We supply catering equipment to restaurant chains, rent it out under our own label and service it on site. Our customers lack hands to carry dishes, and open trolleys let guests touch food that isn't theirs. We need an enclosed restaurant delivery robot that drives itself from kitchen to table, keeps the food closed in but in sight, and opens at the right table.

Staff choose the table by touch, can stop the robot with one blow, and can push it when its battery is flat. The levels lift out for washing without tools. Our technicians change the battery with the robot standing. Floors are tiled, often greasy.

The maker is a mid-sized machine builder with metal, plastics and electronics workshops. Its suppliers cover casting, forging, moulding, extrusion, printing, forming, rubber and coating.

| Need | Target or limit |
|---|---|
| Volume | 200 a year |
| Works cost | €5,000; tooling repaid within two years |
| Payload | 10 kg on each of four levels |
| Each level takes | a 450 x 350 mm tray, dishes 130 mm high |
| Speed | 1 m/s |
| Stop from 1 m/s, loaded, greasy tile | within 0.7 m |
| Ramp, loaded, dry | climb 1:12; hold there without power |
| Floor out of flat | 10 mm within the robot's length, without losing drive |
| Width, open or shut | 520 mm |
| Length, height | 700 mm, 1,450 mm |
| Turning on the spot | in an 850 mm aisle |
| Empty mass | 80 kg |
| Opening | in 3 s; pushes a finger with 30 N at most; reaches 250 mm ahead at most |
| Spill kept inside | 1.5 litres |
| Running time, driving two thirds of it | 8 h |
| Protection | IP20 |
| Our dock, for 25.9 V packs | two sprung contacts, 116 and 140 mm above the floor, reaching 20 mm past its face |

The designer's answer:

The brief asks for a tall load on a narrow foot. Four levels of 10 kg make 40 kg. I carry 65 kg as the robot's own mass, but a first tally of the pieces leans towards 73 kg, so I check the heavy cases at 113 kg in all.

On a 1:12 ramp that mass pulls back with 113 x 9.81 x 0.083 = 92 N. Rolling drag of 2% adds 22 N. On two 140 mm wheels, climbing takes 114 x 0.07 / 2 = 4.0 N m each, and holding takes 3.2 N m.

**Keeping the drive wheels loaded**

Two driven wheels in the middle of the length let the robot turn on the spot, and four castors keep it upright. The question is what presses the driven wheels down. Slowing 113 kg at 1.3 m/s² takes 147 N, which at a friction of 0.3 needs 490 N on them. If springs alone gave that, an empty robot of 638 N would have under 150 N left for four castors.

So each side gets a rocker. It pivots 110 mm ahead of the axle and carries the front castor 118 mm further ahead. The rear castors stand 228 mm behind the axle, so the driven wheels take 118/338, about a third, of any centred payload. A damped strut adds only 35 N of spring force, because more would lift the empty robot's rear castors as it brakes.

The wheel stands 66 mm outboard of its arm. At an estimated 245 N a wheel under braking, that twists the pivot with 16 N m, and 250 N on the front castor, 61 mm outboard, adds 15 N m. Two flanged polymer bushes, 22 mm apart on a 10 mm pin, take the 31 N m with about 1,430 N each. With half of the 450 N across the pin, the worse one bears 1,650 N, or 14 MPa, to be checked against its maker's limit. The arm is milled aluminium and the pin is turned stainless steel.

A gearmotor beside each wheel would add gears that wear. The 4.0 N m lies within the 5 N m rating of a 5.5 inch hub motor, so I buy hub motors, each with a spring-applied 5 N m brake. A guarded button at the rear releases both brakes while it is held, so staff can push the robot; with a flat pack, a small battery of its own above the ceiling feeds it.

**A gap for the eyes**

A lidar on the roof would look over chairs and table tops. I put it between base and cabinet, scanning about 240 mm above the floor. A neck 362 mm wide encloses the cabinet's supports, and its front lies 77 mm behind the lidar's axis. That blocks everything beyond atan(77/181) = 23° behind each side, so the view is 226°. A depth camera in the header covers table edges. Two drop sensors look at the floor about 720 mm ahead of the front castors, and two more as far behind the rear ones.

Inside the neck, four hexagonal columns stand exactly over four posts in the base. The deck between them is only clamped, and the cabinet's weight runs straight down to the 3.42 mm steel bottom plate.

**Sheet or shell**

Moulded shells would look smooth, but a tool for a cabinet 944 mm high is a six-figure sum. Over the 400 robots of two years, that is at least €250 on each. The cost aim therefore decides for laser-cut sheet with rolled corners: aluminium of 1.52 mm for the cabinet's skin, steel of 1.21 mm for the base covers.

The skin is one sheet, open underneath. It springs over the frame, and a belly plate joins its lower edges. One extruded pillar, symmetric about its middle, serves all four corners, and its ports take the screws of floor and ceiling. Only two small shapes get injection moulds: the bumper caps, at 800 a year, and the screen housing. The blue corner lenses are printed.

The shelves are 8 mm acrylic, 392 x 516 mm, on four pins. With 100 N at mid-span, 100 x 450 / 4 = 11,250 N mm on a section of 392 x 8 gives 2.7 MPa, where acrylic is commonly kept under 5 to 10 MPa for lasting loads. They lift over the pins' collars and pass out between the open doors, which leave 398 mm. Under them a vacuum-formed tray, 50 mm high, holds 9.8 litres. Rubber fillets round the floor catch what misses it.

**Opening at the table**

One door across the front would swing about 410 mm towards the guest. A roller shutter would hide the food and trap dirt. Two acrylic leaves, 205 mm from hinge to edge, reach under 200 mm past the cabinet's face.

Each is worked by a bought worm gearmotor in the header, through a crank and link. The crank turns 104° at 60°/s, so a stroke takes 1.7 s. A worm can't be driven backwards, so a hand that forces the door would break it. The crank therefore sits in a friction clutch that slips at 2 N m. The linkage multiplies most at about 10° open, where 2 x 54.6 / 34.1 = 3.2 N m at the hinge makes 16 N at the edge. At the heel, a round stile turns in a cove of the pillar with 1.5 mm of gap, too little for a finger at any angle.

**Energy, leads and order**

The pack gives 25.9 V x 20.8 Ah = 539 Wh. I estimate 65 W under way and 42 W standing, 57 W on average, so 90% of the pack lasts 8.5 h.

Battery, motors, castors, dampers, sensors, computer, screen and servo driver are bought. The power board stands on the battery bay's left wall, with its fuses and plugs behind the left side panel. One trunk rises through the neck and behind the right liner to a door board above the ceiling. Fifteen ties keep the base's leads off wheels and castors, and the motor and brake leads have free lengths for the rockers' travel.

The base is built upwards from the bottom plate, and the cabinet beside it. Four screws through the cabinet's floor join the two, the leads are plugged through the open sides, and the side panels close the base. Tray, shelves and rear pane come last. For a battery change both side panels come off, then the rear cover and the hatch, and the pack slides out backwards.

**Against the brief**

The model below still lacks one change named here, the softer spring in the doors' clutches, and its release waits for that, for the battery's margin and for the costing.

- Payload: to be tested at 40 kg; the shelves' stress is low, but their pins and walls aren't worked out.
- Trays and dishes: met. The least height is 148 mm, under the screw heads of the linkage guard on the top level. On the floor, a laden tray has to pass over the spill tray's rim. Evenly spaced shelves would leave it 187 - 50 = 137 mm there, so the lowest one stands 12 mm higher and leaves 149 mm.
- Speed: met, 137 rpm on 140 mm wheels is 1.0 m/s.
- Stopping: to be tested. At a friction of 0.25 I expect 0.56 m, including 0.1 s of delay.
- Ramp: torque met, 4.0 and 3.2 N m against 5, or 4.2 and 3.4 N m if ballast brings the empty robot to 80 kg; grip to be tested.
- Uneven floor: travel met, since 6° of rocker gives 228 x sin 6° = 24 mm between wheel and castor; grip to be tested.
- Size: met, 518 mm wide at the base, 501 mm across the open doors, 632 mm long and 1,280 mm high.
- Turning: met, in a circle of 754 mm.
- Mass: 65 to 73 kg by estimate; to be weighed.
- Doors: time and reach met, 1.7 s and under 200 mm. The 16 N at the edge depends on the clutch's setting and is to be tested. Within 107 mm of the hinge the 30 N is missed, since 3.2 N m pushes harder there. The clutch needs a softer spring, so that even a finger beside the stile feels 30 N at most. That finger's middle lies about 16 mm from the hinge, so the clutch must slip at 30 x 0.016 x 34.1 / 54.6 = 0.3 N m. Which spring gives that steadily has to be worked out; whether it still moves the leaf is to be tested.
- Touch and stop: met, by a 7 inch touchscreen and a latching stop button on the roof.
- Food closed in but in sight: in sight through clear doors and rear pane; whether the 80 N magnet on each leaf keeps guests out is to be tested.
- Driving itself and opening at the right table: not shown. Sensors, computer and door drives are in the model, but their software has still to be written and tried.
- Pushing with a flat battery: met. A charger in the jack would free the brakes only as far as its cord reaches, so the release has a battery of its own, which the main pack keeps charged. 90% of its 25.9 V x 0.8 Ah = 20.7 Wh holds both 6 W brakes open for 1.5 h.
- Spill: met standing level, 9.8 litres to the brim. Driving, with nothing else aboard, the brakes' 10 / 0.07 = 143 N and 13 N of drag make 0.239 of the robot's weight, which piles 1.5 litres √(2 x 1,500,000 x 0.239 / 380) = 43 mm high at the front. A tray 10 mm high would hold 1.7 litres at rest but lose them there, so this one is 50 mm high. Slopping is still to be tested, and so is what falls beside the tray, where the pan's seals are only 5 mm high.
- Running time: to be tested. If it never stops, I expect 7.5 h. The 8 h take 57 x 8 / 0.9 = 507 Wh, so a pack that has aged by 6% misses them. A larger pack, or the age at which it is changed, has to be settled before release.
- IP20: to be tested.
- Dock: met, with strips at 116 and 140 mm, 11 mm behind the bumper's face.
- Battery change and washing: met, as described.
- Cost and tooling: not costed. Parts, hours and tools have to be added up against the €5,000 and the two years before release. Sheet covers, the shared pillar and few moulds serve them.

The weak spot is sideways stability. The castors swivel 175 mm off centre, and with their wheels turned inwards they stand at only 153 mm. On the castors alone, a push of 65 x 9.81 x 0.153 / 1.15 = 85 N at the header would then tip the empty robot; the drive wheels, 180 mm off centre, add a little to that. A base 50 mm narrower would leave more room in an aisle, but with its castors 25 mm further in it would tip at about 70 N, so I spend the spare width on stability. Ballast low down must add what a tipping test still asks, but within the 80 kg the castors give 80 x 9.81 x 0.153 / 1.15 = 104 N at most. Should the test ask more, this stays open until the buyer grants more width or mass. Motors and brakes together could lift the rear castors, so I have the driver's ramp set to 1.3 m/s² before the first run. Neither lidar nor camera looks behind, so the robot may reverse only to dock or to back off a bump. Since a bump can happen beside a stair, the two rear drop sensors watch for a step, one for each castor's path.

design.py (build123d, millimetres) builds the pieces and their assembly, and ends with product, the parts list, where each made piece names the folder of its shop programs. Its other words: bodies: what moves as one, the first standing still; joins: how the copies of a body hold; joints: a tree, each at 0 in the pose drawn; stops: copies that meet at the end of a range; loops: pins that close a linkage; rolls: how it runs on the floor; springs: their two ends; cables: drawn only; order: each copy with the way it comes from, and how far; show: about six seconds of the product at work; along: threaded on before the wire is fixed; carries: the load of its use; yearly: how many are made in a year; spec: the ratings, loads, sizes and flows of such a product; drives: what moves each axis; tools: tool points with their payload. Part 1 of 4:

FILE: design.py
"""Enclosed restaurant delivery robot: a glazed cabinet with two powered doors on a differential-drive base with two rockers."""
import math
from functools import cache

from build123d import *


# ---------------------------------------------------------------- sizes
SIDES = (1, -1)
CORNERS = [(sx, sy) for sx in SIDES for sy in SIDES]
PITCH = {3: 0.5, 4: 0.7, 5: 0.8, 6: 1, 8: 1.25}  # ISO metric coarse
CLEAR = {3: 3.4, 4: 4.5, 5: 5.5, 6: 6.6, 8: 9}  # ISO 273 medium
CLINCH = {4: (5.4, 7.9, 2), 5: (6.4, 8.7, 2), 6: (8.7, 11, 4)}  # self-clinching nuts: shank, body, height
SINK = 2.24  # head of an ISO 10642 screw, in diameters
LEAD_IN, DRAFT = 0.5, 1
EDGE_BREAK = 0.3  # brushed on the flat blanks that are too large to tumble
COVE = 0.3  # radius of a moulding's inside corners, in walls
PILOT, PILOT_DEPTH = 2.3, 11  # for a 2.9 tapping screw in plastics
BUSH_GRIP, PIN_GRIP = 0.06, 0.03  # interference of polymer bushes and of ISO 2338 pins
DOOR_BUSH_PLAY = 0.04  # ISO 286 E10, which the door's bushes have once they are pressed into H7

# Base shell
BASE_W, BASE_D, BASE_R = 484, 600, 60
SKIRT_Z, DECK_TOP, COVER_T = 24, 210, 1.21
COVER_SEAM_Y, SEAM = 200, 0.8
PANEL_SCREWS = [(184, 113), (184, 191)]  # y, z
COVER_SCREWS = [(217, 107), (217, 193)]
APRON_SCREW_X, APRON_SCREW_Z = 75, 60
LID_INSET, LID_T, LID_GAP = 12, 4, 1
DECK_GASKET_T, DECK_GASKET_LAP, DECK_GASKET_GRIP = 2, 3, 0.5  # how far it reaches inside the neck, and into the lidar's ring
DECK_SEAL_T, FOAM_SQUEEZE = 3.2, 0.3
RING_Z, RING_D, RING_W, TRIM_T = 81, 108, 5, 1.5
DASH_W, DASH_H, DASH_RISE = 8, 42, 16
LAMP_X, LAMP_WRAP, LAMP_Z, LAMP_H, LAMP_T, LAMP_LEAD_X = 119, 50, 74, 34, 4, 132
BUMPER_Z, BUMPER_H, BUMPER_T, BUMPER_END_Y, BUMPER_LEAD_X = 40, 28, 16, 145, 118
BUMPER_CAP_L, BUMPER_CAP_H, BUMPER_LIP_L, BUMPER_LIP_H, BUMPER_CAP_SCREWS = 40, 32.4, 67, 9, (8, 20)
BUMPER_GROOVE = (3, 1.5)  # width, depth
INNER_X, INNER_Y = BASE_W / 2 - COVER_T, BASE_D / 2 - COVER_T

# Chassis
PLATE_Z, PLATE_T, PLATE_GAP = 26, 3.42, 0.7
PLATE_TOP = PLATE_Z + PLATE_T
DECK_T = 4.76
DECK_Z = DECK_TOP - DECK_T
DECK_GAP = round(DECK_SEAL_T * (1 - FOAM_SQUEEZE), 1)
POST_X, POST_Y, POST_AF, POST_THREAD = 154, 120, 22.225, 20
COLUMN_THREAD, STUD_L = 18, 35
BRACKET_T, BRACKET_R = 3.04, 3.2
UPRIGHT_Y, UPRIGHT_W, UPRIGHT_TAB = 175, 65, 20  # the middle of its tabs, the width of its web and of its tabs
DECK_SCREW_X, UPRIGHT_FOOT_PITCH = 221, 8
CASTOR_X, CASTOR_Y, CASTOR_H, CASTOR_TRAIL, CASTOR_D, CASTOR_W = 175, 228, 86, 22, 65, 24
CASTOR_PLATE, CASTOR_PLATE_T, CASTOR_PITCH, CASTOR_WELL_D = 60, 2.5, 46, 118
CASTOR_SWAY = 4  # each way, of a front castor in its well as its rocker tilts
BRIDGE_R, BRIDGE_HALF, BRIDGE_NOSE_HALF, BRIDGE_LEG_Y, BRIDGE_EDGE_Y, BRIDGE_FOOT = 4.5, 211, 110, 163, 266, 27
BRIDGE_TOP, BRIDGE_NOTCH_R = CASTOR_H + PLATE_T, 20
BRIDGE_SCREWS, BRIDGE_NOSE_SCREWS = [(x, 144) for x in (-120, 0, 120)], [(x, 279) for x in (-80, 80)]
STAND_SCREW_X = 60
BRIDGE_FLOAT = 2  # each way, in the slots of the inner feet: what four bends may stray
UNIT_Y, UNIT_PITCH = 217, (166, 60)  # the computer and the servo driver share one hole pattern
DECK_WINDOWS = [(0, -66, 260, 92), (0, 215, 110, 120), (135, 215, 94, 110), (-135, 215, 94, 110), (118, -215, 94, 110), (-118, -215, 94, 110)]  # x, y, width, length

# Drive modules
# Each side is a rocker: the drive wheel behind its pivot, the front castor ahead of it. The wheels so take a third of any payload, and more as the robot brakes.
WHEEL_X, WHEEL_D, WHEEL_W, RIM_D = 180, 140, 46, 114
AXLE_Z = WHEEL_D / 2
AXLE_D, AXLE_AF, AXLE_BORE = 15, 12, 7.5  # axle of a 5.5 inch hub motor
BRAKE_D, BRAKE_L = 70, 23
ARM_X, ARM_L, ARM_W, ARM_H, ARM_SWING = 114, 110, 31.75, 25.4, 6
AXLE_CAP_L, AXLE_CAP_H, AXLE_CAP_PITCH, CLAMP_GAP = 42, 19.05, (18, 28), 1
ARM_HUMP, ARM_RAMP, AXLE_THREAD, KEY_HOLE_D = 10, 14, 13, 10
CASTOR_ARM_T, CASTOR_ARM_TAIL, CASTOR_ARM_KNEE, CASTOR_ARM_R = 9.53, 68, 36, 6  # its tail lies behind the pivot, and its knee ahead of it
CASTOR_ARM_SCREWS, CASTOR_ARM_THREAD = [(0, 18), (0, 56)], 14
PIVOT_D, PIVOT_BUSH_D, FLANGE_T, CENTRE_HOLE = 10, 12, 1, 2.5
CLEVIS_W, CLEVIS_L, CLEVIS_H, CLEVIS_FLOOR, CLEVIS_PITCH, CLEVIS_THREAD = 50.8, 31.75, 53.975, 22, 32, 14
CLEVIS_SLOT, AXLE_GROOVE, AXLE_CAP_SEAT = ARM_W + 2 * FLANGE_T + 0.3, AXLE_D + 0.2, AXLE_CAP_L + 1
DOWEL_D, DOWEL_L, DOWEL_AT, DOWEL_PLAY = 5, 12, (11, 11), 0.02
DOWEL_SLOT_PLAY, DOWEL_FLOAT = 0.05, 0.5  # a clevis's rear dowel places it, and its front one clocks it in a slot: the play across, and the float each way along it
SHOCK_Y, SHOCK_L, EYE_D, EYE_W, SHOCK_PIN_D = 42, 120, 16, 12, 8
SHOCK_STROKE = round((ARM_L + SHOCK_Y) * math.sin(math.radians(ARM_SWING)), 1)
SPRING_SEAT, SPRING_L, SPRING_FREE, SPRING_D, SPRING_WIRE, SPRING_COILS = 22, 76, 96, 28, 2.2, 8  # 35 N: more would lift the rear castors of the empty robot as its brakes fall
HANGER_L, HANGER_PITCH, HANGER_POCKET, HANGER_THREAD = 50.8, 38, 24, 14
FORK_W, FORK_L = EYE_W + 0.4, 24

# Supply and boards
BATTERY, BATTERY_LEADS, BATTERY_GRIP = (118, 250, 100), (-38, 85, 6), (70, 11, 10)  # where its leads leave the rear face: x, height, and how far their sleeve stands out
BAY_T, BAY_W, BAY_H, BAY_FLANGE, BAY_TAB, BAY_STOP = 1.9, BATTERY[0] + 2, BATTERY[2] + 2, 21, (21, 56), (60, 70)
BAY_Z, BAY_Y, BAY_SCREW_X, BAY_SCREW_Y = DECK_Z - BAY_H, BATTERY[1] / 2, 74, 100
HATCH, HATCH_PITCH, HATCH_Z = (166, 40), 2 * BAY_SCREW_X, BAY_Z + BATTERY[2] / 2
PAD, PAD_SQUEEZE = (56, 50, 10), 3
BOARD_T, BOARD_R, BOARD_HOLE, STANDOFF_L, STANDOFF_D = 1.6, 3, 3.2, 12, 4.2
BOARD_Z, DRIVER_Y = 148, 150  # the power board stands on the bay's left wall, and the servo driver on its right one
POWER_BOARD, POWER_BOARD_HOLES = (230, 100), [(x, s * 33) for x in (-107, 0, 107) for s in SIDES]
DOOR_BOARD, DOOR_BOARD_PITCH, DOOR_BOARD_Y = (130, 90), (120, 80), 195
RELEASE_PACK, RELEASE_PACK_AT = (54, 104, 17), (-120, 180)  # it lies on the ceiling beside the door board, and frees the brakes of a flat robot
# A plug fits only sockets of its own voltage and pin-out: XH2 is 12 V for lamps and fan, VH2 a charger, PH2 a bumper, and each other kind has one use. XT60F is the female one.
PLUGS = {"XT60": (16, 8, 22), "XT60F": (16, 8, 22), **{f"VH{n}": (4 * n, 8.5, 16) for n in (2, 3, 4, 5, 7)},
         **{f"XH{n}": (2.5 * n + 2.5, 6, 10) for n in (2, 3, 4, 5, 6)}, **{f"PH{n}": (2 * n + 2, 4.5, 8) for n in (2, 3, 4)}}
PLUG_PINS = {"XT60": (2, 7.2, 4.5), "XT60F": (2, 7.2, 4.5), **{f"VH{n}": (n, 3.96, 1.7) for n in (2, 3, 4, 5, 7)}}  # count, pitch and hole of the heavy ones
MAIN_FUSE_AT = (-76, 22)
POWER_PLUGS = {"battery": ("XT60", -90, 40), "switch": ("XT60", -56, 40), "drives": ("XT60F", 16, 40), "dock": ("VH2", -105, 6), "jack": ("VH2", -105, -7),
               "fan": ("XH2", -105, -19), "rear edge": ("PH2", -93, -30),
               "quick stop": ("PH3", 44, 42), "trunk": ("VH7", 47, 27), "computer": ("VH4", 44, 12), "front edge": ("PH2", 44, -2),
               "right lamp": ("XH2", 44, -14), "left lamp": ("XH2", 44, -26), "right brake": ("XH3", 30, -42), "left brake": ("XH3", 44, -42)}
DOOR_PLUGS = {"trunk": ("VH7", 38, 36), "right motor": ("XH6", 38, -37), "left motor": ("XH6", -38, -37), "screen": ("XH4", 12, -37),
              "stop": ("VH5", -12, -37), "right lock": ("PH4", 56, -18), "left lock": ("PH4", -56, -18), "release": ("XH5", 53, 24),
              "right bar": ("XH2", 57, 14), "left bar": ("XH2", -57, 14), "ceiling": ("XH2", -35, 36), "release battery": ("VH3", -50, 26)}
CONTACT_Z, CONTACT_PITCH, CONTACT, CONTACT_SCREW_X, CONTACT_SCREW_L = 128, 24, (100, 12, 3.04), 40, 25
BLOCK_BOSS, BLOCK_FLANGE, BLOCK_R, BLOCK_SCREW_X = (110, 46, 3), (140, 56, 8), 6, 63  # the strips lie 11 behind the bumper's face
NUT_POCKET, CONTACT_NUT_H, TERMINAL_T, TERMINAL_L, WAVE_H = (8, 3), 2.4, 0.8, 16, 0.5
JACK_Z, SWITCH_X, SWITCH_Z, FAN_X, FAN_Z, FAN, FAN_T, FAN_PITCH = 178, -132, 168, 115, 150, 60, 15, 50

# Ties that keep the base's leads off wheels, castors and rockers
TIE_PAD, TIE_SADDLE, TIE_BAND, TIE_LOOP_D = (19, 19, 1.5), (9, 9, 4), (3.6, 1.1), 7.2
TIE_H, TIE_RUN = 8, 35  # a lead's height over the face that the mount sticks to, and its run to the next corner on each side
TIE_ROW, TIE_ROW_Y, TIE_PITCH = ("left brake", "front leads", "left motor", "right motor", "right brake"), 20, 22  # across the underside of the bay
TIE_X, TIE_Y, FRONT_TIE_Z, REAR_TIE_Z = 125, 140, 135, 100  # under the deck and inside the end covers
CAN_TIE, QUICK_STOP_TIE_X, TRUNK_TIE_X = (92, -5), -40, (-76, -8)

# Neck and lidar
NECK_W, NECK_D, NECK_R, NECK_SCREW_X, NECK_SCREW_Z = 362, 280, 12, 95, 223
NECK_Z = DECK_TOP + DECK_GASKET_T * (1 - FOAM_SQUEEZE)
NECK_BLOCK, NECK_BLOCK_L, NECK_BLOCK_PITCH = 19.05, 36, 22
NECK_BLOCK_X, NECK_BLOCK_Y = (size / 2 - COVER_T - NECK_BLOCK / 2 for size in (NECK_W, NECK_D))
LIDAR_Y, LIDAR_Z, LIDAR_RING_D, LIDAR_BORE, LIDAR_PCD = -217, 224, 92, 62, 75
LIDAR_RING_H, LIDAR_PLATE, LIDAR_PLATE_PITCH = LIDAR_Z - DECK_Z, (132, 96), (116, 60)
LIDAR_FLANGE_D, LIDAR_FLANGE_H, LIDAR_HEAD_D, LIDAR_HEAD_H = 92, 7, 70, 20
TRUNK_AT, TRUNK_HOLE_D = (0, -70), 36  # over the empty part of the base

# Cabinet
CAB_W, CAB_Z, CAB_TOP, CAB_R, SKIN_T, SKIN_Y = 450, 256, 1200, 55, 1.52, 280
CAB_MID = (CAB_Z + CAB_TOP) / 2
FACE_Y, BEVEL, SKIN_GAP = 294, 8, 1
FRAME_X, LINER_X, LINER_T, LINER_Y = CAB_W / 2 - SKIN_T - SKIN_GAP, 202, 1.21, 266
CEILING_Z, CEILING_T, FLOOR_T = 1106, 4.76, 6.35
CEILING_TOP = CEILING_Z + CEILING_T
CAP_T, CAP_H, CAP_R = 31.75, CAB_TOP - SKIN_T - CEILING_TOP, CAB_R - SKIN_T - SKIN_GAP
FLOOR_Z = CAB_Z + SKIN_T + CAP_H
FLOOR_TOP = FLOOR_Z + FLOOR_T
ROOM_H, ROOM_MID = CEILING_Z - FLOOR_TOP, (CEILING_Z + FLOOR_TOP) / 2
PILLAR_BACK_Y, PILLAR_PORTS = 234, [(208.5, 269.5), (208.5, 239)]
LINER_SCREW_Y, LINER_SCREW_Z, RIM_SCREW_Y, RIM_SCREW_Z = 252, (-359, -126, 0, 126, 359), 58, (-359, -126, 126, 359)
CHASE_Y, CHASE = -100, (18, 46, 5)  # cable way between skin and liner, with its grommet's thickness
RISER_X, RISERS = LINER_X + 11, {"trunk": (7, 14), "camera": (4.5, -13), "network": (5, 0)}  # each cable's diameter and place in it
CAP_SCREW_X, CAP_SCREW_Y, SKIN_SCREW_X = 165, 269, 138
RETURN_X, BELLY, BELLY_PITCH, SKIN_FLOAT, COLUMN_HOLE_D = 112, (274, 522), (250, 200), 2, 31  # the skin's lower edges, the plate that joins them, and their float each way
BELLY_Z = CAB_Z + SKIN_T
TRAY, TRAY_T, TRAY_R, TRAY_DRAFT = (392, 540, 50), 1.5, 20, 8
SILL_W = 236
CAP_WINDOWS = [(0, 43, 100, 66), (96, 42, 64, 62), (-96, 42, 64, 62), (164, 44, 32, 44), (-164, 44, 32, 44)]  # x, y, width, height
FASCIA_W, REAR_FASCIA_W, FASCIA_H, FASCIA_R, FASCIA_T, FASCIA_LAP = 438, 422, 81, 50, 4, 2
FASCIA_SCREWS = [(190, 25), (138, 47)]  # from the centre and from the cap's seat
LENS_Z, LENSES, CAMERA_WINDOW = 1158, [(-27, 10), (3, 11), (25, 9)], (78, 26, 1153)  # width, height, and the z of its middle
SLOT_W, SLOT_H, BAR_W, BAR_H, BAR_T, BAR_EDGE = 100, 734, 45, 676, 16, 4
RIM_W, RIM_H, RIM_T, RIM_R, WINDOW_T, WINDOW_LIP = 132, 752, 19.05, 8, 3, 3
STRIP_POCKET, LEAD_GROOVE, GASKET_T, GASKET_SLOT = (14, 640, 6), 5, 1.8, SLOT_W + 2
SHELF_Z, SPARE_SHELF_Z, SHELF_T, SHELF_W, SHELF_Y, SUPPORT_Y = (551, 729, 919), (603, 851), 8, 392, 258, 225
SUPPORT_D, SUPPORT_L, SUPPORT_COLLAR, SUPPORT_PIN_D = 19.05, 20, 10, 12
PANE_Y, PANE_W, PANE_T, CLIP_H, CLIP_REACH, CLIP_SCREW_X, CLIP_Z = 286, 428, 4, 22, 40, 172, (-359, 0, 359)
FLOOR_SEAL, PAN_FRONT, PAN_REAR = 5, -264, PANE_Y + 0.6  # four seals make a pan of the floor, from behind the door stop to the pane
PAN_Y, PAN_L = (PAN_FRONT + PAN_REAR) / 2, PAN_REAR - PAN_FRONT

# Doors
HINGE_X, HINGE_Y, DOOR_SWING, DOOR_GAP, GLASS_T = 207, -286, 100, 2, 5
RAIL_W, RAIL_H, GROOVE_W, GROOVE_DEPTH, GROOVE_END, RAIL_SCREWS = 15.8, 12.7, 5.4, 8, 10, (35, 145)
DOOR_PIN_D, DOOR_BUSH_D, DOOR_PLAY, SEAL_W, SEAL_WALL = 6, 8, 1.5, 5, 1.5
RAIL_L, GLASS_H = HINGE_X - DOOR_GAP, ROOM_H - 2 * (FLANGE_T + RAIL_H) - DOOR_PLAY
STILE_GAP, STILE_CORE, STILE_BORE = 1.5, 2.5, 7  # to the pillar's cove, at every angle; from the hinge to the floor of the leaf's groove; its hollow
KEEPER, KEEPER_X, KEEPER_PITCH, LOCK, LOCK_PITCH, LOCK_LEAD = (40, 12, 3.04), 24, 26, (40, 32, 14), 28, (23, 15)  # the lead's place behind the pole face, and its hole
DOOR_STOP, DOOR_STOP_PITCH = (80, 9.525, 12.7), 56
GUARD, GUARD_Y, GUARD_POSTS, GUARD_POST = (392, 112, 3), -202, [(46, -160), (184, -236)], (7.1, 30)
LUG, LUG_D = (60, 16), 12  # along the leaf and behind it
DOOR_MOTOR_X, DOOR_MOTOR_Y, CRANK_L, CRANK_W, CRANK_T, LINK_L, LINK_T = 85, -228, 62, 22, 4.76, 124, 2.66
DOOR_MOTOR_HOLES = [(u, v) for u in (-9, 24) for v in (-9, 9)]  # 4632 worm gearbox
TOP_RAIL_Z = CEILING_Z - FLANGE_T - DOOR_PLAY
LINKAGE_Z, SHOULDER_D, SHOULDER_L, SHOULDER_THREAD = TOP_RAIL_Z - RAIL_H, 5, 3, 5
MOTOR_SHAFT_D, MOTOR_SHAFT_L, CLUTCH_COLLAR, CLUTCH_D, CLUTCH_BORE, CLUTCH_TIP = 6, 15, 8.7, 10, 10.2, 7
LINING_T, DISC_SPRING, DISC_FITTED = 1, (20, 0.8), 1.05  # DIN 2093 B 20, 1.35 high when free
CLUTCH_SEAT = CRANK_T + LINING_T
SPACER_D, STOP_POST_L = 12.7, CEILING_Z - LINKAGE_Z - 0.5

# Screen and header
SCREEN_W, SCREEN_L, SCREEN_T, SCREEN_R, SCREEN_SLOPE, SCREEN_Y, SCREEN_LIP = 196, 122, 18, 12, 40, -279, 2
SCREEN_GLASS, SCREEN_WALL, STALK_FOOT, STALK_LEAN = (192, 118, 2), 3.5, 66, 15
SCREEN_SCREWS, SCREEN_HOLE = [(84, 32), (84, 54)], (44, 16, 48)  # from the housing's front edge
INSERT_D, INSERT_L = 4, 3
BUTTON_D = 22  # IEC 60947-5-1 22 mm panel hole
STOP_AT, RELEASE_Z = (-138, -170), 1154  # the stop button stands left of the screen, in sight from ahead; the brake release lies under the hand that pushes
PROP_X, PROP_L, PROP_THREAD = 26, 84.5, 14
COUPLER_AT, COUPLER, COUPLER_FLANGE, COUPLER_PITCH, RJ45 = (135, 222), (36, 18, 18), (12, 40, 2), 30, (20, 11.7, 8)  # IEC 60603-7 plugs, as far as they stand out
CAMERA, CAMERA_PITCH, CAMERA_FOOT = (90, 31, 25), 45, 26
TILT, DROP_TILT = 25, 20  # the camera and the drop sensors look down by these angles
# Each drop sensor looks out of the cabinet's belly, over the base, at the floor 720 ahead of a front castor or behind a rear one, and 65 outside it; the loaded robot stops from 1 m/s in 490, or 560 on greasy tile.
DROP_AT, DROP_SPLAY, DROP_H, DROP_NOSE, DROP_SLOT, DROP_BRACKET = (92, -236), 12, 22, 10, (40, 16), (30, 26, 15)  # where its beam leaves the belly; the bracket's width, foot and screw pitch
SPEAKER_AT, SPEAKER, SPEAKER_PITCH = (0, 200), 52, 42  # it sounds downward, into the lidar gap
CEILING_LIGHT_Y, LEAD_HOLE_D, LEAD_BOSS_L, BAR_HOLE_D = 60, 11, 3, 13  # the holes pass an XH2 plug, 9.6 across its corners

# Bought parts
CAP_HEADS = {3: 5.5, 4: 7, 5: 8.5, 6: 10, 8: 13}  # ISO 4762
BUTTON_HEADS = {3: 5.7, 4: 7.6, 5: 9.5, 6: 10.5, 8: 14}  # ISO 7380
KEYS = {3: 2, 4: 2.5, 5: 3, 6: 4, 8: 5}
CLIPS = {PIVOT_D: (8, 16, 1), SHOCK_PIN_D: (7, 14, 0.9)}  # DIN 6799: groove, outside, thickness
HUB_SLOTS, HUB_POLES, HUB_STACK, HUB_BEARING_Z = 18, 20, 22, 16
AXLE_END = ARM_X - ARM_W / 2 - WHEEL_X
PISTON_Z, PISTON_T, SEAT_Z = -41, 6, -SPRING_SEAT - SPRING_L
UNIT, UNIT_FLANGE, COMPUTER_H, DRIVER_H = (150, 90), (180, 90, 2.5), 44, 30
BUTTON_L, SENSOR_L, SCREEN_DEPTH = 36, 30, 14
GEARBOX, ENCODER_X = (46, 32, 25), 69
SPEAKER_H, SPEAKER_RIM = 24, 3.5
LIGHT_STRIP, CEILING_LIGHT = (10, 620, 4.5), (340, 14, 6)


# ---------------------------------------------------------------- shared features
UP = (Align.CENTER, Align.CENTER, Align.MIN)
DOWN = (Align.CENTER, Align.CENTER, Align.MAX)


def on(x, y, z, out=(0, 0, 1)):
    """A place on a face whose outward normal is out."""
    return Plane((x, y, z), z_dir=out).location


def above(points, z):
    return [on(x, y, z) for x, y in points]


def below(points, z):
    return [on(x, y, z, (0, 0, -1)) for x, y in points]


def grid(pitch, x=0, y=0):
    return [(x + sx * pitch[0] / 2, y + sy * pitch[1] / 2) for sx, sy in CORNERS]


def holes(places, d, depth=None):
    with Locations(*places):
        Hole(d / 2, depth)


def tapped(places, d, depth):
    """A blind thread, drilled three pitches deeper."""
    holes(places, d, depth)
    holes(places, d - PITCH[d], depth + 3 * PITCH[d])


def sunk(places, d):
    with Locations(*places):
        CounterSinkHole(CLEAR[d] / 2, SINK * d / 2, counter_sink_angle=90)


def lead_in(places, d):
    """The chamfer at the mouth of a reamed bore."""
    with Locations(*places):
        Cone(d / 2, d / 2 + LEAD_IN, LEAD_IN, align=DOWN, mode=Mode.SUBTRACT)


def break_edges(sheet, thickness):
    """Both rims of each cut that the sheet has so far."""
    cuts = sheet.faces().filter_by(lambda face: 2 * face.area < thickness * face.outer_wire().length)
    chamfer(cuts.edges().filter_by(lambda edge: abs(edge.length - thickness) > 0.001), EDGE_BREAK)


def lead_boss(place, length=LEAD_BOSS_L, hole=LEAD_HOLE_D):
    """The moulded sleeve in which a bought part's lead passes the sheet that it is fixed to."""
    with Locations(place):
        Cylinder(hole / 2 - 0.4, length, align=UP)


def folded(points, t, r):
    """The section of a sheet that is folded along this middle line, with inside radius r."""
    points = [Vector(p) for p in points]
    normals = [(b - a).normalized().rotate(Axis.Z, 90) * (t / 2) for a, b in zip(points, points[1:])]
    shifts = [normals[0], *((a + b) / (1 + a.dot(b) / (t / 2) ** 2) for a, b in zip(normals, normals[1:])), normals[-1]]
    with BuildSketch() as section:
        Polygon(*(p - s for p, s in zip(points, shifts)), *reversed([p + s for p, s in zip(points, shifts)]), align=None)
        for p, s, a, b in zip(points[1:], shifts[1:], normals, normals[1:]):
            inward = s if a.cross(b).Z > 0 else -s
            fillet(section.vertices().sort_by_distance(p + inward)[0], r)
            fillet(section.vertices().sort_by_distance(p - inward)[0], r + t)
    return section.sketch


def leaning_angle(foot, reach, tilt=TILT):
    """A bracket's section: its foot runs along +x from the heel, and its leg leans the other way by tilt, for this reach along its outer face."""
    half = BRACKET_T / 2
    heel = Vector(half * math.tan(math.radians(45 - tilt / 2)), half)
    return folded([(foot, half), heel, heel + Vector(0, reach - heel.X).rotate(Axis.Z, tilt)], BRACKET_T, BRACKET_R)


def leaning(height, tilt=TILT):
    """The place on such a bracket's outer face at this height; its own -y looks forward and down."""
    return Pos(0, -height * math.tan(math.radians(tilt)), height) * Rot(tilt, 0, 0)


def arch(width, height, r):
    """An outline that stands on the x axis, with its two upper corners rounded."""
    with BuildSketch() as outline:
        Rectangle(width, height, align=(Align.CENTER, Align.MIN))
        fillet(outline.vertices().group_by(Axis.Y)[-1], r)
    return outline.sketch


def turned(*points):
    """A solid of revolution about z, from its (radius, z) outline."""
    with BuildPart() as body:
        with BuildSketch(Plane.XZ):
            Polygon(*points, align=None)
        revolve(axis=Axis.Z)
    return body.part


def linkage(swing):
    """The right door's lug and crank pin in plan, with the leaf opened by swing degrees."""
    shaft = Vector(DOOR_MOTOR_X, DOOR_MOTOR_Y)
    lug = Vector(HINGE_X, HINGE_Y) + Vector(-LUG[0], LUG[1]).rotate(Axis.Z, swing)
    span = (shaft - lug).length
    splay = math.degrees(math.acos((span**2 + LINK_L**2 - CRANK_L**2) / (2 * span * LINK_L)))
    return lug, lug + (shaft - lug).normalized().rotate(Axis.Z, -splay) * LINK_L


def heading(v):
    return math.degrees(math.atan2(v.Y, v.X))


SHAFT = Vector(DOOR_MOTOR_X, DOOR_MOTOR_Y)
LUG_PIN, CRANK_PIN = linkage(0)
CRANK_SHUT, CRANK_OPEN = (heading(linkage(swing)[1] - SHAFT) for swing in (0, DOOR_SWING))
CRANK_SWING = round(CRANK_SHUT - CRANK_OPEN, 1)
OPEN_LUG, OPEN_PIN = linkage(DOOR_SWING)
STOP_POST = OPEN_PIN + (OPEN_LUG - OPEN_PIN).normalized() * ((CRANK_W + SPACER_D) / 2 + 0.5)  # in line with the link, so a pull on the door spares the motor's shaft
STOP_POSTS, PROPS = [(s * STOP_POST.X, STOP_POST.Y) for s in SIDES], [(STOP_AT[0] + s * PROP_X, STOP_AT[1]) for s in SIDES]
COUPLER_SCREWS = [(COUPLER_AT[0], COUPLER_AT[1] + s * COUPLER_PITCH / 2) for s in SIDES]
LIDAR_HOLES = [(LIDAR_PCD / 2 * math.cos(math.radians(a)), LIDAR_PCD / 2 * math.sin(math.radians(a))) for a in (90, 210, 330)]
FRONT_CASTORS, REAR_CASTORS = ([(s * CASTOR_X, y) for s in SIDES] for y in (-CASTOR_Y, CASTOR_Y))
POSTS = [(sx * POST_X, sy * POST_Y) for sx, sy in CORNERS]
BRIDGE_FEET = BRIDGE_SCREWS + BRIDGE_NOSE_SCREWS
STAND_SCREWS, STAND_NOSE_SCREWS = ([(s * STAND_SCREW_X, -row[0][1]) for s in SIDES] for row in (BRIDGE_SCREWS, BRIDGE_NOSE_SCREWS))
STAND_FEET = STAND_SCREWS + STAND_NOSE_SCREWS
UPRIGHT_FEET = [(sx * (DECK_SCREW_X + dx), sy * UPRIGHT_Y) for sx, sy in CORNERS for dx in (0, UPRIGHT_FOOT_PITCH)]
DECK_SCREWS = [(sx * DECK_SCREW_X, sy * UPRIGHT_Y) for sx, sy in CORNERS]
BAY_SCREWS = grid((2 * BAY_SCREW_X, 2 * BAY_SCREW_Y), y=BAY_Y)
BAY_POSTS = [on(-BAY_W / 2, BAY_Y - x, BOARD_Z + y, (-1, 0, 0)) for x, y in POWER_BOARD_HOLES] + [on(BAY_W / 2, y, z, (1, 0, 0)) for y, z in grid(UNIT_PITCH, DRIVER_Y, BOARD_Z)]
CLEVIS_FEET = [(sx * ARM_X + s * CLEVIS_PITCH / 2, -ARM_L) for sx, s in CORNERS]
DOWELS = [(sx * ARM_X + s * DOWEL_AT[0], s * DOWEL_AT[1] - ARM_L) for sx, s in CORNERS]
DOWEL_HOLES, DOWEL_SLOTS = DOWELS[::2], DOWELS[1::2]
HANGER_SCREWS = grid((2 * ARM_X, HANGER_PITCH), y=SHOCK_Y)
NECK_BLOCKS = [Pos(s * NECK_BLOCK_X, 0) * Rot(0, 0, 90 - 90 * s) for s in SIDES] + [Pos(s * NECK_SCREW_X, -NECK_BLOCK_Y) * Rot(0, 0, -90) for s in SIDES]
NECK_BLOCK_SCREWS = grid((2 * NECK_BLOCK_X, NECK_BLOCK_PITCH)) + [(sx * NECK_SCREW_X + s * NECK_BLOCK_PITCH / 2, -NECK_BLOCK_Y) for sx, s in CORNERS]
PORTS = [(sx * x, sy * y) for sx, sy in CORNERS for x, y in PILLAR_PORTS]
CAP_SCREWS = grid((2 * CAP_SCREW_X, 2 * CAP_SCREW_Y))
SKIN_SCREWS = grid((2 * SKIN_SCREW_X, 2 * CAP_SCREW_Y))
BELLY_SCREWS = [(s * BELLY_PITCH[0] / 2, k * BELLY_PITCH[1]) for s in SIDES for k in (-1, 0, 1)]
SUPPORT_HOLES = [(s * SUPPORT_Y, z - SUPPORT_PIN_D / 2 - ROOM_MID) for z in SHELF_Z + SPARE_SHELF_Z for s in SIDES]
HINGES = [(s * HINGE_X, HINGE_Y) for s in SIDES]
MOTOR_SCREWS = [(s * (DOOR_MOTOR_X + u), DOOR_MOTOR_Y + v) for s in SIDES for u, v in DOOR_MOTOR_HOLES]
SCREEN_FEET = [(s * x, y) for s in SIDES for x, y in SCREEN_SCREWS]
RAIL_BACK_Y = HINGE_Y + RAIL_W / 2
LOCK_Y = RAIL_BACK_Y + KEEPER[2]  # the pole faces
LOCK_SCREWS = [(sx * KEEPER_X + s * LOCK_PITCH / 2, LOCK_Y + LOCK[1] / 4) for sx, s in CORNERS]
LOCK_LEADS = [(s * KEEPER_X, LOCK_Y + LOCK_LEAD[0]) for s in SIDES]
DOOR_STOP_SCREWS = [(s * DOOR_STOP_PITCH / 2, RAIL_BACK_Y + DOOR_STOP[1] / 2) for s in SIDES]
GUARD_SCREWS = [(s * x, y) for s in SIDES for x, y in GUARD_POSTS]
SIN_TILT, COS_TILT = math.sin(math.radians(TILT)), math.cos(math.radians(TILT))
CAMERA_H = LENS_Z + CAMERA[1] * SIN_TILT - CEILING_TOP  # the middle of its back, above the ceiling
CAMERA_Y = 0.5 - FACE_Y + CAMERA[2] / 2 * SIN_TILT + CAMERA[1] * COS_TILT + CAMERA_H * SIN_TILT / COS_TILT  # its bracket's heel
DROPS = [Rot(0, 0, turn) * Pos(s * DROP_AT[0], DROP_AT[1], BELLY_Z + SKIN_T) * Rot(0, 0, s * DROP_SPLAY) for turn in (0, 180) for s in SIDES]  # two in front, then two behind
DROP_HEELS = [at * Pos(0, 2 * DROP_H / math.sin(math.radians(2 * DROP_TILT))) for at in DROPS]
DROP_FOOT = [(s * DROP_BRACKET[2] / 2, DROP_BRACKET[1] - 8) for s in SIDES]
DROP_SCREWS = [tuple((heel * Pos(x, y)).position)[:2] for heel in DROP_HEELS for x, y in DROP_FOOT]
CAMERA_FEET = [(s * CAMERA_PITCH / 2, CAMERA_Y + CAMERA_FOOT - 8) for s in SIDES]
BAR_LEAD_X = LINER_X + LINER_T + WINDOW_T + LEAD_GROOVE / 2
CEILING_LEAD_X = -160
BAR_LEADS = [(s * BAR_LEAD_X, 0) for s in SIDES]
SPEAKER_SCREWS = grid((SPEAKER_PITCH, SPEAKER_PITCH), *SPEAKER_AT)
CONTACT_SCREWS = [(sx * CONTACT_SCREW_X, sy * CONTACT_PITCH / 2) for sy, sx in CORNERS]
SCREEN_PLANE = Plane((0, 0, SCREEN_LIP), x_dir=(1, 0, 0), z_dir=Vector(0, 0, 1).rotate(Axis.X, SCREEN_SLOPE))
SCREEN_PLANE = SCREEN_PLANE.shift_origin(SCREEN_PLANE.from_local_coords((0, SCREEN_L / 2)))
ROOF = SCREEN_PLANE.location.inverse()  # the roof at the housing's front edge, as the housing sees it


# ---------------------------------------------------------------- chassis
def inside_covers(gap):
    """The base's outline, this far inside its covers."""
    with BuildSketch() as outline:
        RectangleRounded(2 * (INNER_X - gap), 2 * (INNER_Y - gap), BASE_R - COVER_T - gap)
    return outline.sketch


@cache
def make_bottom_plate(brushed=True):
    with BuildPart() as plate:
        with BuildSketch():
            add(inside_covers(PLATE_GAP))
            with Locations(*[(s * (WHEEL_X + WHEEL_W / 2), 0) for s in SIDES]):
                RectangleRounded(2 * WHEEL_W + 14, WHEEL_D + 12, 10, mode=Mode.SUBTRACT)
                RectangleRounded(2 * (WHEEL_W + BRAKE_L + 2), BRAKE_D + 2, 5, mode=Mode.SUBTRACT)
            with Locations(*FRONT_CASTORS):
                SlotCenterToCenter(2 * CASTOR_SWAY, CASTOR_WELL_D, rotation=90, mode=Mode.SUBTRACT)
            with GridLocations(18, 110, 7, 2):  # air inlet and drain
                SlotOverall(96, 10, rotation=90, mode=Mode.SUBTRACT)
        extrude(amount=PLATE_T)
        holes(REAR_CASTORS, CASTOR_WELL_D)
        holes([at for s in SIDES for at in grid(AXLE_CAP_PITCH, s * ARM_X)], KEY_HOLE_D)
        if brushed:
            break_edges(plate, PLATE_T)
        with BuildSketch():
            with Locations(*BRIDGE_SCREWS, *STAND_SCREWS):
                SlotCenterToCenter(2 * BRIDGE_FLOAT, CLEAR[5], rotation=90)
            with Locations(*DOWEL_SLOTS):
                SlotCenterToCenter(2 * DOWEL_FLOAT, DOWEL_D + DOWEL_SLOT_PLAY, rotation=heading(Vector(DOWEL_AT)))
        extrude(amount=PLATE_T, mode=Mode.SUBTRACT)
        holes(POSTS, CLEAR[8])
        holes(CLEVIS_FEET, CLEAR[6])
        holes(DOWEL_HOLES, DOWEL_D + DOWEL_PLAY)
        holes(BRIDGE_NOSE_SCREWS + STAND_NOSE_SCREWS, CLEAR[5])
        holes(UPRIGHT_FEET, CLEAR[3])
    return plate.part


@cache
def make_battery_hatch():
    """Closes the bay's rear end, and presses the battery on the foam pad, which is squeezed 30%."""
    with BuildPart() as hatch:
        with BuildSketch():
            RectangleRounded(*HATCH, 8)
        extrude(amount=BRACKET_T)
        holes([(s * HATCH_PITCH / 2, 0) for s in SIDES], CLEAR[4])
    return hatch.part


def hat(half_width, windows, feet):
    """A folded hat at the +y end of the bottom plate; its outer leg takes the end cover's two screws. windows: the x of those in its inner leg."""
    half, foot_z = PLATE_T / 2, PLATE_TOP + PLATE_T / 2
    line = [(BRIDGE_LEG_Y - BRIDGE_FOOT, foot_z), (BRIDGE_LEG_Y - half, foot_z), (BRIDGE_LEG_Y - half, CASTOR_H + half),
            (INNER_Y - half, CASTOR_H + half), (INNER_Y - half, foot_z), (INNER_Y - BRIDGE_FOOT, foot_z)]
    with BuildPart() as sheet:
        with BuildSketch(Plane.YZ):
            add(folded(line, PLATE_T, BRIDGE_R))
        extrude(amount=half_width, both=True)
        with BuildSketch(Plane.XZ.offset(-BRIDGE_LEG_Y)):
            with Locations(*[(x, (PLATE_TOP + BRIDGE_TOP) / 2) for x in windows]):
                SlotOverall(60, 24)
        extrude(amount=PLATE_T, mode=Mode.SUBTRACT)
        with BuildSketch(Plane.XY.offset(CASTOR_H)):
            with Locations((0, UNIT_Y + 8)):
                RectangleRounded(140, 80, 15)
        extrude(amount=PLATE_T, mode=Mode.SUBTRACT)
        holes([(x, abs(y), PLATE_TOP) for x, y in feet], CLINCH[5][0], PLATE_T)
        holes([on(s * APRON_SCREW_X, INNER_Y, APRON_SCREW_Z, (0, 1, 0)) for s in SIDES], 3, PLATE_T)
    return sheet.part


@cache
def make_computer_stand():
    """Stands between the front castors, turned end for end."""
    with BuildPart() as stand:
        add(hat(UNIT_FLANGE[0] / 2, (-40, 40), STAND_FEET))
        holes([(x, y, BRIDGE_TOP) for x, y in grid(UNIT_PITCH, y=UNIT_Y)], 3, PLATE_T)
    return stand.part


@cache
def make_castor_bridge():
    """Carries the two rear castors above their wells."""
    with BuildPart() as bridge:
        add(hat(BRIDGE_HALF, (-120, -40, 40, 120), BRIDGE_FEET))
        with BuildSketch():
            with Locations(*[(s * (BRIDGE_NOSE_HALF + 70), BRIDGE_EDGE_Y + 30) for s in SIDES]):
                RectangleRounded(140, 60, BRIDGE_NOTCH_R)
        extrude(amount=BRIDGE_TOP, mode=Mode.SUBTRACT)
        with BuildSketch():
            with Locations(*[(s * (BRIDGE_NOSE_HALF + 6), BRIDGE_EDGE_Y + 1) for s in SIDES]):
                RectangleRounded(2 * BRIDGE_NOTCH_R, 2 * BRIDGE_NOTCH_R, 5)
        extrude(amount=PLATE_TOP + PLATE_T, mode=Mode.SUBTRACT)
        holes([(x, y, BRIDGE_TOP) for at in REAR_CASTORS for x, y in grid((CASTOR_PITCH, CASTOR_PITCH), *at)], CLINCH[6][0], PLATE_T)
    return bridge.part


@cache
def make_upright():
    """Joins the bottom plate to the deck at each corner and takes the covers' screws. Its tabs lie clear of the castor; it is turned over for the other hand."""
    half, height, hole = BRACKET_T / 2, DECK_Z - PLATE_TOP, DECK_SCREW_X - INNER_X
    with BuildPart() as upright:
        with BuildSketch(Plane.XZ):
            z = height / 2 - half
            add(folded([(hole - 6, -z), (-half, -z), (-half, z), (hole - 6, z)], BRACKET_T, BRACKET_R))
        extrude(amount=UPRIGHT_TAB / 2, both=True)
        with BuildSketch(Plane.YZ):
            with Locations(((UPRIGHT_W - UPRIGHT_TAB) / 2, 0)):
                Rectangle(UPRIGHT_W, height - 2 * (BRACKET_T + BRACKET_R) - 2)
        extrude(amount=-BRACKET_T)
        holes([(hole + dx, 0, s * height / 2) for s in SIDES for dx in (0, UPRIGHT_FOOT_PITCH)], 3, BRACKET_T)
        for screws, d in ((PANEL_SCREWS, 4), (COVER_SCREWS, 3)):
            holes([on(0, y - UPRIGHT_Y, s * (z - PLATE_TOP - height / 2), (1, 0, 0)) for s in SIDES for y, z in screws], d, BRACKET_T)
    return upright.part


def hex_bar(length):
    with BuildPart() as bar:
        with BuildSketch():
            RegularPolygon(POST_AF / 2, 6, major_radius=False)
        extrude(amount=length)
    return bar.part


@cache
def make_post():
    length = DECK_Z - PLATE_TOP
    with BuildPart() as post:
        add(hex_bar(length))
        tapped([on(0, 0, length), on(0, 0, 0, (0, 0, -1))], 8, POST_THREAD)
    return post.part


@cache
def make_column():
    """A steel stud draws it down on the deck and its post with 12 N m; it carries the cabinet's floor."""
    length = FLOOR_Z - DECK_TOP
    with BuildPart() as column:
        add(hex_bar(length))
        tapped([on(0, 0, 0, (0, 0, -1))], 8, POST_THREAD)
        tapped([on(0, 0, length)], 6, COLUMN_THREAD)
    return column.part


@cache
def make_deck():
    with BuildPart() as deck:
        with BuildSketch():
            add(inside_covers(DECK_GAP))
            for x, y, width, length in DECK_WINDOWS:
                with Locations((x, y)):
                    RectangleRounded(width, length, 20, mode=Mode.SUBTRACT)
        extrude(amount=DECK_T)
        holes(POSTS, CLEAR[8])
        holes(HANGER_SCREWS, CLEAR[5])
        sunk([(x, y, DECK_T) for x, y in DECK_SCREWS], 3)
        sunk([(x, y, DECK_T) for x, y in BAY_SCREWS], 4)
        holes(NECK_BLOCK_SCREWS, 4)
        holes([(0, LIDAR_Y)], LIDAR_FLANGE_D + 2 * LID_GAP)
        holes(grid(LIDAR_PLATE_PITCH, y=LIDAR_Y), 3)
    return deck.part


@cache
def make_deck_seal():
    """Foam tape round the deck's edge, which the covers squeeze 30%: what drips from the cabinet runs down their outside"""
    with BuildPart() as seal:
        with BuildSketch():
            add(inside_covers(DECK_GAP - DECK_SEAL_T))
            add(inside_covers(DECK_GAP), mode=Mode.SUBTRACT)
        extrude(amount=DECK_T)
    return seal.part


@cache
def make_battery_bay():
    """A channel that hangs under the deck, drawn in place. The battery slides in from the rear, over the castor bridge."""
    half, bend = BAY_T / 2, BAY_T + BRACKET_R
    x, floor, top = BAY_W / 2 + half, BAY_Z - half, DECK_Z - half
    front, rear = PAD_SQUEEZE - PAD[2] - half, BATTERY[1] - half
    with BuildPart() as bay:
        with BuildSketch(Plane.XZ.offset(-BAY_Y)):
            add(folded([(-x - BAY_FLANGE, top), (-x, top), (-x, floor), (x, floor), (x, top), (x + BAY_FLANGE, top)], BAY_T, BRACKET_R))
        extrude(amount=BAY_Y - bend - 2, both=True)
        with BuildSketch(Plane.YZ):
            add(folded([(front, floor + BAY_STOP[1]), (front, floor), (BAY_Y, floor)], BAY_T, BRACKET_R))
        extrude(amount=BAY_STOP[0] / 2, both=True)
        with BuildSketch(Plane.XY.offset(HATCH_Z)):
            for s in SIDES:
                add(folded([(s * x, BAY_Y), (s * x, rear), (s * (x + BAY_TAB[0]), rear)], BAY_T, BRACKET_R))
        extrude(amount=BAY_TAB[1] / 2, both=True)
        holes([(u, v, top) for u, v in BAY_SCREWS] + [on(s * HATCH_PITCH / 2, rear, HATCH_Z, (0, 1, 0)) for s in SIDES], CLINCH[4][0], BAY_T)
        holes(BAY_POSTS, STANDOFF_D, BAY_T)
    return bay.part


@cache
def make_battery_pad():
    with BuildPart() as pad:
        with BuildSketch():
            RectangleRounded(*PAD[:2], 8)
        extrude(amount=PAD[2])
    return pad.part


# ---------------------------------------------------------------- drive modules
def arm_outline():
    """From the side; the castor arm lies on its back, and the hump carries the axle clamp's pull."""
    eye_y, nose, seat, hump, toe = ARM_L + SHOCK_Y, -ARM_H / 2, CASTOR_H - AXLE_Z, ARM_H / 2 + ARM_HUMP, ARM_L - AXLE_CAP_L / 2 - ARM_RAMP
    with BuildSketch() as outline:
        with Locations((eye_y / 2, 0)):
            SlotCenterToCenter(eye_y, ARM_H)
        with Locations((ARM_L, 0)):
            add(arch(AXLE_CAP_L, hump, 2))
        Polygon((nose, 0), (ARM_L, 0), (ARM_L, hump), (toe + ARM_RAMP, hump), (toe, seat), (nose, seat), align=None)
        fillet([outline.vertices().sort_by_distance(at)[0] for at in ((ARM_L + AXLE_CAP_L / 2, ARM_H / 2), (toe, seat), (nose, seat))], 7.5)
    return outline.sketch


@cache
def make_swing_arm():
    """Origin on the pivot; the axle lies ARM_L along y, and the shock's eye in the fork beyond it."""
    eye_y = ARM_L + SHOCK_Y
    with BuildPart() as arm:
        extrude(Plane.YZ * arm_outline(), amount=ARM_W / 2, both=True)
        with Locations((0, ARM_L, CLAMP_GAP / 2)):
            Box(ARM_W, AXLE_CAP_SEAT, ARM_H, align=DOWN, mode=Mode.SUBTRACT)
        with Locations((0, ARM_L, 0)):
            Box(ARM_W, AXLE_GROOVE, AXLE_AF, mode=Mode.SUBTRACT)
        with BuildSketch():
            with Locations((0, eye_y + ARM_H / 2)):
                RectangleRounded(FORK_W, 2 * FORK_L, 5)
        extrude(amount=ARM_H, both=True, mode=Mode.SUBTRACT)
        holes([on(0, 0, 0, (1, 0, 0))], PIVOT_BUSH_D)
        holes([on(0, eye_y, 0, (1, 0, 0))], SHOCK_PIN_D)
        lead_in([on(s * ARM_W / 2, 0, 0, (s, 0, 0)) for s in SIDES], PIVOT_BUSH_D)
        lead_in([on(s * ARM_W / 2, eye_y, 0, (s, 0, 0)) for s in SIDES], SHOCK_PIN_D)
        tapped([on(x, y, CLAMP_GAP / 2, (0, 0, -1)) for x, y in grid(AXLE_CAP_PITCH, y=ARM_L)], 5, AXLE_THREAD)
        tapped(above(CASTOR_ARM_SCREWS, CASTOR_H - AXLE_Z), 6, CASTOR_ARM_THREAD)
    return arm.part


@cache
def make_castor_arm():
    """The rocker's front half, screwed on the swing arm; it reaches round the post to the castor. Origin over the pivot, and turned over for the left side."""
    x, y, half, pad = CASTOR_X - ARM_X, ARM_L - CASTOR_Y, ARM_W / 2, CASTOR_PLATE / 2 + 2
    with BuildPart() as arm:
        with BuildSketch() as outline:
            Polygon((half, CASTOR_ARM_TAIL), (-half, CASTOR_ARM_TAIL), (-half, y + pad), (x - pad, y - pad), (x + pad, y - pad), (x + pad, y + pad), (half, -CASTOR_ARM_KNEE), align=None)
            fillet(outline.vertices(), CASTOR_ARM_R)
        extrude(amount=CASTOR_ARM_T / 2, both=True)
        holes(CASTOR_ARM_SCREWS, CLEAR[6])
        holes(grid((CASTOR_PITCH, CASTOR_PITCH), x, y), 6)
    return arm.part

@cache
def make_axle_cap():
    """Origin on the axle, which it draws against the arm by its flats."""
    with BuildPart() as cap:
        with Locations((0, 0, -CLAMP_GAP / 2)):
            Box(ARM_W, AXLE_CAP_L, AXLE_CAP_H, align=DOWN)
        Box(ARM_W, AXLE_GROOVE, AXLE_AF, mode=Mode.SUBTRACT)
        holes(grid(AXLE_CAP_PITCH), CLEAR[5])
    return cap.part


@cache
def make_pivot_clevis():
    with BuildPart() as clevis:
        Box(CLEVIS_W, CLEVIS_L, CLEVIS_H, align=UP)
        with Locations((0, 0, CLEVIS_FLOOR)):
            Box(CLEVIS_SLOT, CLEVIS_L, CLEVIS_H, align=UP, mode=Mode.SUBTRACT)
        chamfer(clevis.edges().group_by(Axis.Z)[-1].filter_by(Axis.Y).sort_by(Axis.X)[1:3], 2 * LEAD_IN)
        holes([on(0, 0, AXLE_Z - PLATE_TOP, (1, 0, 0))], PIVOT_D)
        lead_in([on(CLEVIS_W / 2, 0, AXLE_Z - PLATE_TOP, (1, 0, 0))], PIVOT_D)
        tapped([on(s * CLEVIS_PITCH / 2, 0, 0, (0, 0, -1)) for s in SIDES], 6, CLEVIS_THREAD)
        holes([(s * DOWEL_AT[0], s * DOWEL_AT[1], 0) for s in SIDES], DOWEL_D - PIN_GRIP, CLEVIS_FLOOR)
    return clevis.part


@cache
def make_shock_hanger():
    """Hangs under the deck; the shock's upper eye is pinned in its pocket."""
    with BuildPart() as hanger:
        Box(ARM_W, HANGER_L, ARM_H, align=DOWN)
        with BuildSketch():
            RectangleRounded(FORK_W, HANGER_POCKET, 5)
        extrude(amount=-ARM_H, mode=Mode.SUBTRACT)
        holes([on(0, 0, AXLE_Z + SHOCK_L - DECK_Z, (1, 0, 0))], SHOCK_PIN_D)
        lead_in([on(ARM_W / 2, 0, AXLE_Z + SHOCK_L - DECK_Z, (1, 0, 0))], SHOCK_PIN_D)
        tapped([on(0, s * HANGER_PITCH / 2, 0) for s in SIDES], 5, HANGER_THREAD)
    return hanger.part


def pin_outline(d, grip):
    """A headed pin with an E-clip's groove and a centre hole; its head bears on z = 0."""
    groove, _, width = CLIPS[d]
    r, start = (d - 0.04) / 2, grip + 0.2
    return [(0, 2), (d / 2 + 1.5, 2), (d / 2 + 2, 1.5), (d / 2 + 2, 0), (r, 0), (r, -start), (groove / 2, -start), (groove / 2, -start - width - 0.1),
            (r, -start - width - 0.1), (r, -start - 3), (r - 0.6, -start - 3.6), (CENTRE_HOLE * math.tan(math.radians(30)), -start - 3.6), (0, CENTRE_HOLE - start - 3.6)]


@cache
def make_pivot_pin():
    return turned(*pin_outline(PIVOT_D, CLEVIS_W))


@cache
def make_shock_pin():
    return turned(*pin_outline(SHOCK_PIN_D, ARM_W))


@cache
def make_suspension_spring():
    with BuildPart() as spring:
        Cylinder(SPRING_D / 2, SPRING_L, align=UP)
        Hole(SPRING_D / 2 - SPRING_WIRE)
    return spring.part


# ---------------------------------------------------------------- base covers and neck
def end_cover(brushed):
    """The wrap-round sheet at the +y end, with the holes that front and rear share. A tongue on each wing backs the bumper's leg."""
    x, y = INNER_X + COVER_T / 2, INNER_Y + COVER_T / 2
    start = BUMPER_END_Y + SEAM / 2
    with BuildPart() as cover:
        with BuildSketch(Plane.XY.offset(SKIRT_Z)):
            add(folded([(x, start), (x, y), (-x, y), (-x, start)], COVER_T, BASE_R - COVER_T))
        extrude(amount=DECK_TOP - SKIRT_Z)
        with Locations((0, 0, BUMPER_Z + BUMPER_H / 2)):
            Box(2 * BASE_W, 2 * COVER_SEAM_Y + SEAM, DECK_TOP, align=UP, mode=Mode.SUBTRACT)
        if brushed:
            break_edges(cover, COVER_T)
        holes([on(0, y, z, (1, 0, 0)) for y, z in COVER_SCREWS], CLEAR[3])
        holes([on(s * APRON_SCREW_X, y, APRON_SCREW_Z, (0, 1, 0)) for s in SIDES], CLEAR[3])
        holes([on(-BUMPER_LEAD_X, y, BUMPER_Z, (0, 1, 0))], LEAD_HOLE_D)
    return cover.part


@cache
def make_front_cover(brushed=True):
    with BuildPart() as cover:
        add(end_cover(brushed))
        holes([on(s * LAMP_LEAD_X, INNER_Y, LAMP_Z, (0, 1, 0)) for s in SIDES], LEAD_HOLE_D)
    return cover.part


@cache
def make_rear_cover(brushed=True):
    """With openings for the charging contacts, jack, main switch and fan"""
    with BuildPart() as cover:
        add(end_cover(brushed))
        with BuildSketch(Plane.XZ.offset(-INNER_Y)):
            with Locations((FAN_X, FAN_Z)), GridLocations(0, 7, 1, 6):
                SlotOverall(44, 4)
        extrude(amount=-COVER_T, mode=Mode.SUBTRACT)
        if brushed:
            chamfer(cover.edges(Select.LAST).filter_by(Plane.XZ), EDGE_BREAK)
        with BuildSketch(Plane.XZ.offset(-INNER_Y)):
            with Locations((0, CONTACT_Z)):
                RectangleRounded(BLOCK_BOSS[0] + 0.6, BLOCK_BOSS[1] + 0.6, BLOCK_R + 0.3)
            with Locations(*[(s * BLOCK_SCREW_X, CONTACT_Z) for s in SIDES]):
                Circle(CLEAR[3] / 2)
            with Locations((0, JACK_Z)):
                Circle(4.1)
            with Locations((SWITCH_X, SWITCH_Z)):
                Circle((BUTTON_D + 0.3) / 2)
            with Locations((FAN_X, FAN_Z)), GridLocations(FAN_PITCH, FAN_PITCH, 2, 2):
                Circle(CLEAR[4] / 2)
        extrude(amount=-COVER_T, mode=Mode.SUBTRACT)
    return cover.part


@cache
def make_side_panel(brushed=True):
    """Flat in its own xy; x runs along the robot, y is the height above the floor. It is notched round the bumpers, so it comes off by its own four screws."""
    with BuildPart() as panel:
        with BuildSketch():
            with Locations((0, (SKIRT_Z + DECK_TOP) / 2)):
                Rectangle(2 * COVER_SEAM_Y - SEAM, DECK_TOP - SKIRT_Z)
            with Locations(*[(s * COVER_SEAM_Y, BUMPER_Z + BUMPER_H / 2 + SEAM) for s in SIDES]):
                Rectangle(2 * (COVER_SEAM_Y - BUMPER_END_Y) + SEAM, BUMPER_Z, align=(Align.CENTER, Align.MAX), mode=Mode.SUBTRACT)
        extrude(amount=COVER_T)
        if brushed:
            break_edges(panel, COVER_T)
        holes([(s * y, z) for s in SIDES for y, z in PANEL_SCREWS], CLEAR[4])
        holes([(s * (BUMPER_END_Y - y), BUMPER_Z) for s in SIDES for y in BUMPER_CAP_SCREWS], CLEAR[3])
    return panel.part


@cache
def make_side_ring():
    with BuildPart() as ring:
        Cylinder(RING_D / 2, TRIM_T, align=UP)
        Hole(RING_D / 2 - RING_W)
    return ring.part


@cache
def make_side_dash():
    with BuildPart() as dash:
        with BuildSketch():
            RectangleRounded(DASH_W, DASH_H, 1)
        extrude(amount=TRIM_T)
    return dash.part


@cache
def make_top_cover():
    with BuildPart() as lid:
        with BuildSketch():
            RectangleRounded(BASE_W - 2 * LID_INSET, BASE_D - 2 * LID_INSET, BASE_R - LID_INSET)
            RectangleRounded(NECK_W + 2 * LID_GAP, NECK_D + 2 * LID_GAP, NECK_R + LID_GAP, mode=Mode.SUBTRACT)
        extrude(amount=LID_T)
        holes([(0, LIDAR_Y)], LIDAR_FLANGE_D + 2 * LID_GAP)
    return lid.part


@cache
def make_deck_gasket():
    """Closed-cell foam, adhesive on both faces: it bonds the top cover to the deck and shuts the deck's windows. The neck stands on it, and its lip grips the lidar's ring"""
    inset = COVER_T + DECK_GASKET_LAP
    with BuildPart() as gasket:
        with BuildSketch():
            RectangleRounded(BASE_W - 2 * LID_INSET, BASE_D - 2 * LID_INSET, BASE_R - LID_INSET)
            RectangleRounded(NECK_W - 2 * inset, NECK_D - 2 * inset, NECK_R - inset, mode=Mode.SUBTRACT)
            with Locations(*NECK_BLOCKS):
                RectangleRounded(NECK_BLOCK, NECK_BLOCK_L + 4, 1, mode=Mode.SUBTRACT)
        extrude(amount=DECK_GASKET_T)
        holes([(0, LIDAR_Y)], LIDAR_RING_D - 2 * DECK_GASKET_GRIP)
    return gasket.part


@cache
def make_neck():
    """One band, butt-welded at the rear; the seam is drawn open, as before welding"""
    x, y = (NECK_W - COVER_T) / 2, (NECK_D - COVER_T) / 2
    with BuildPart() as neck:
        with BuildSketch():
            add(folded([(-0.1, y), (-x, y), (-x, -y), (x, -y), (x, y), (0.1, y)], COVER_T, NECK_R - COVER_T))
        extrude(amount=CAB_Z - NECK_Z - LID_GAP)
        holes([on(0, 0, NECK_SCREW_Z - NECK_Z, (1, 0, 0))], CLEAR[3])
        holes([on(s * NECK_SCREW_X, -y, NECK_SCREW_Z - NECK_Z, (0, -1, 0)) for s in SIDES], CLEAR[3], COVER_T)
    return neck.part


@cache
def make_neck_block():
    with BuildPart() as block:
        Box(NECK_BLOCK, NECK_BLOCK_L, NECK_BLOCK, align=UP)
        holes([(0, s * NECK_BLOCK_PITCH / 2) for s in SIDES], CLEAR[4])
        tapped([on(NECK_BLOCK / 2, 0, NECK_SCREW_Z - DECK_TOP, (1, 0, 0))], 3, 9)
    return block.part


@cache
def make_lidar_plate():
    """Hangs under the deck, so that the lidar comes out downward with the cabinet in place."""
    with BuildPart() as plate:
        with BuildSketch():
            RectangleRounded(*LIDAR_PLATE, 8)
        extrude(amount=BRACKET_T)
        holes([(0, 0)], LIDAR_BORE)
        holes(LIDAR_HOLES + grid(LIDAR_PLATE_PITCH), CLEAR[3])
    return plate.part


@cache
def make_lidar_ring():
    with BuildPart() as ring:
        Cylinder(LIDAR_RING_D / 2, LIDAR_RING_H, align=UP)
        chamfer(ring.edges().group_by(Axis.Z)[-1], LEAD_IN)
        Hole(LIDAR_BORE / 2)
        holes(LIDAR_HOLES, CLEAR[3])
    return ring.part
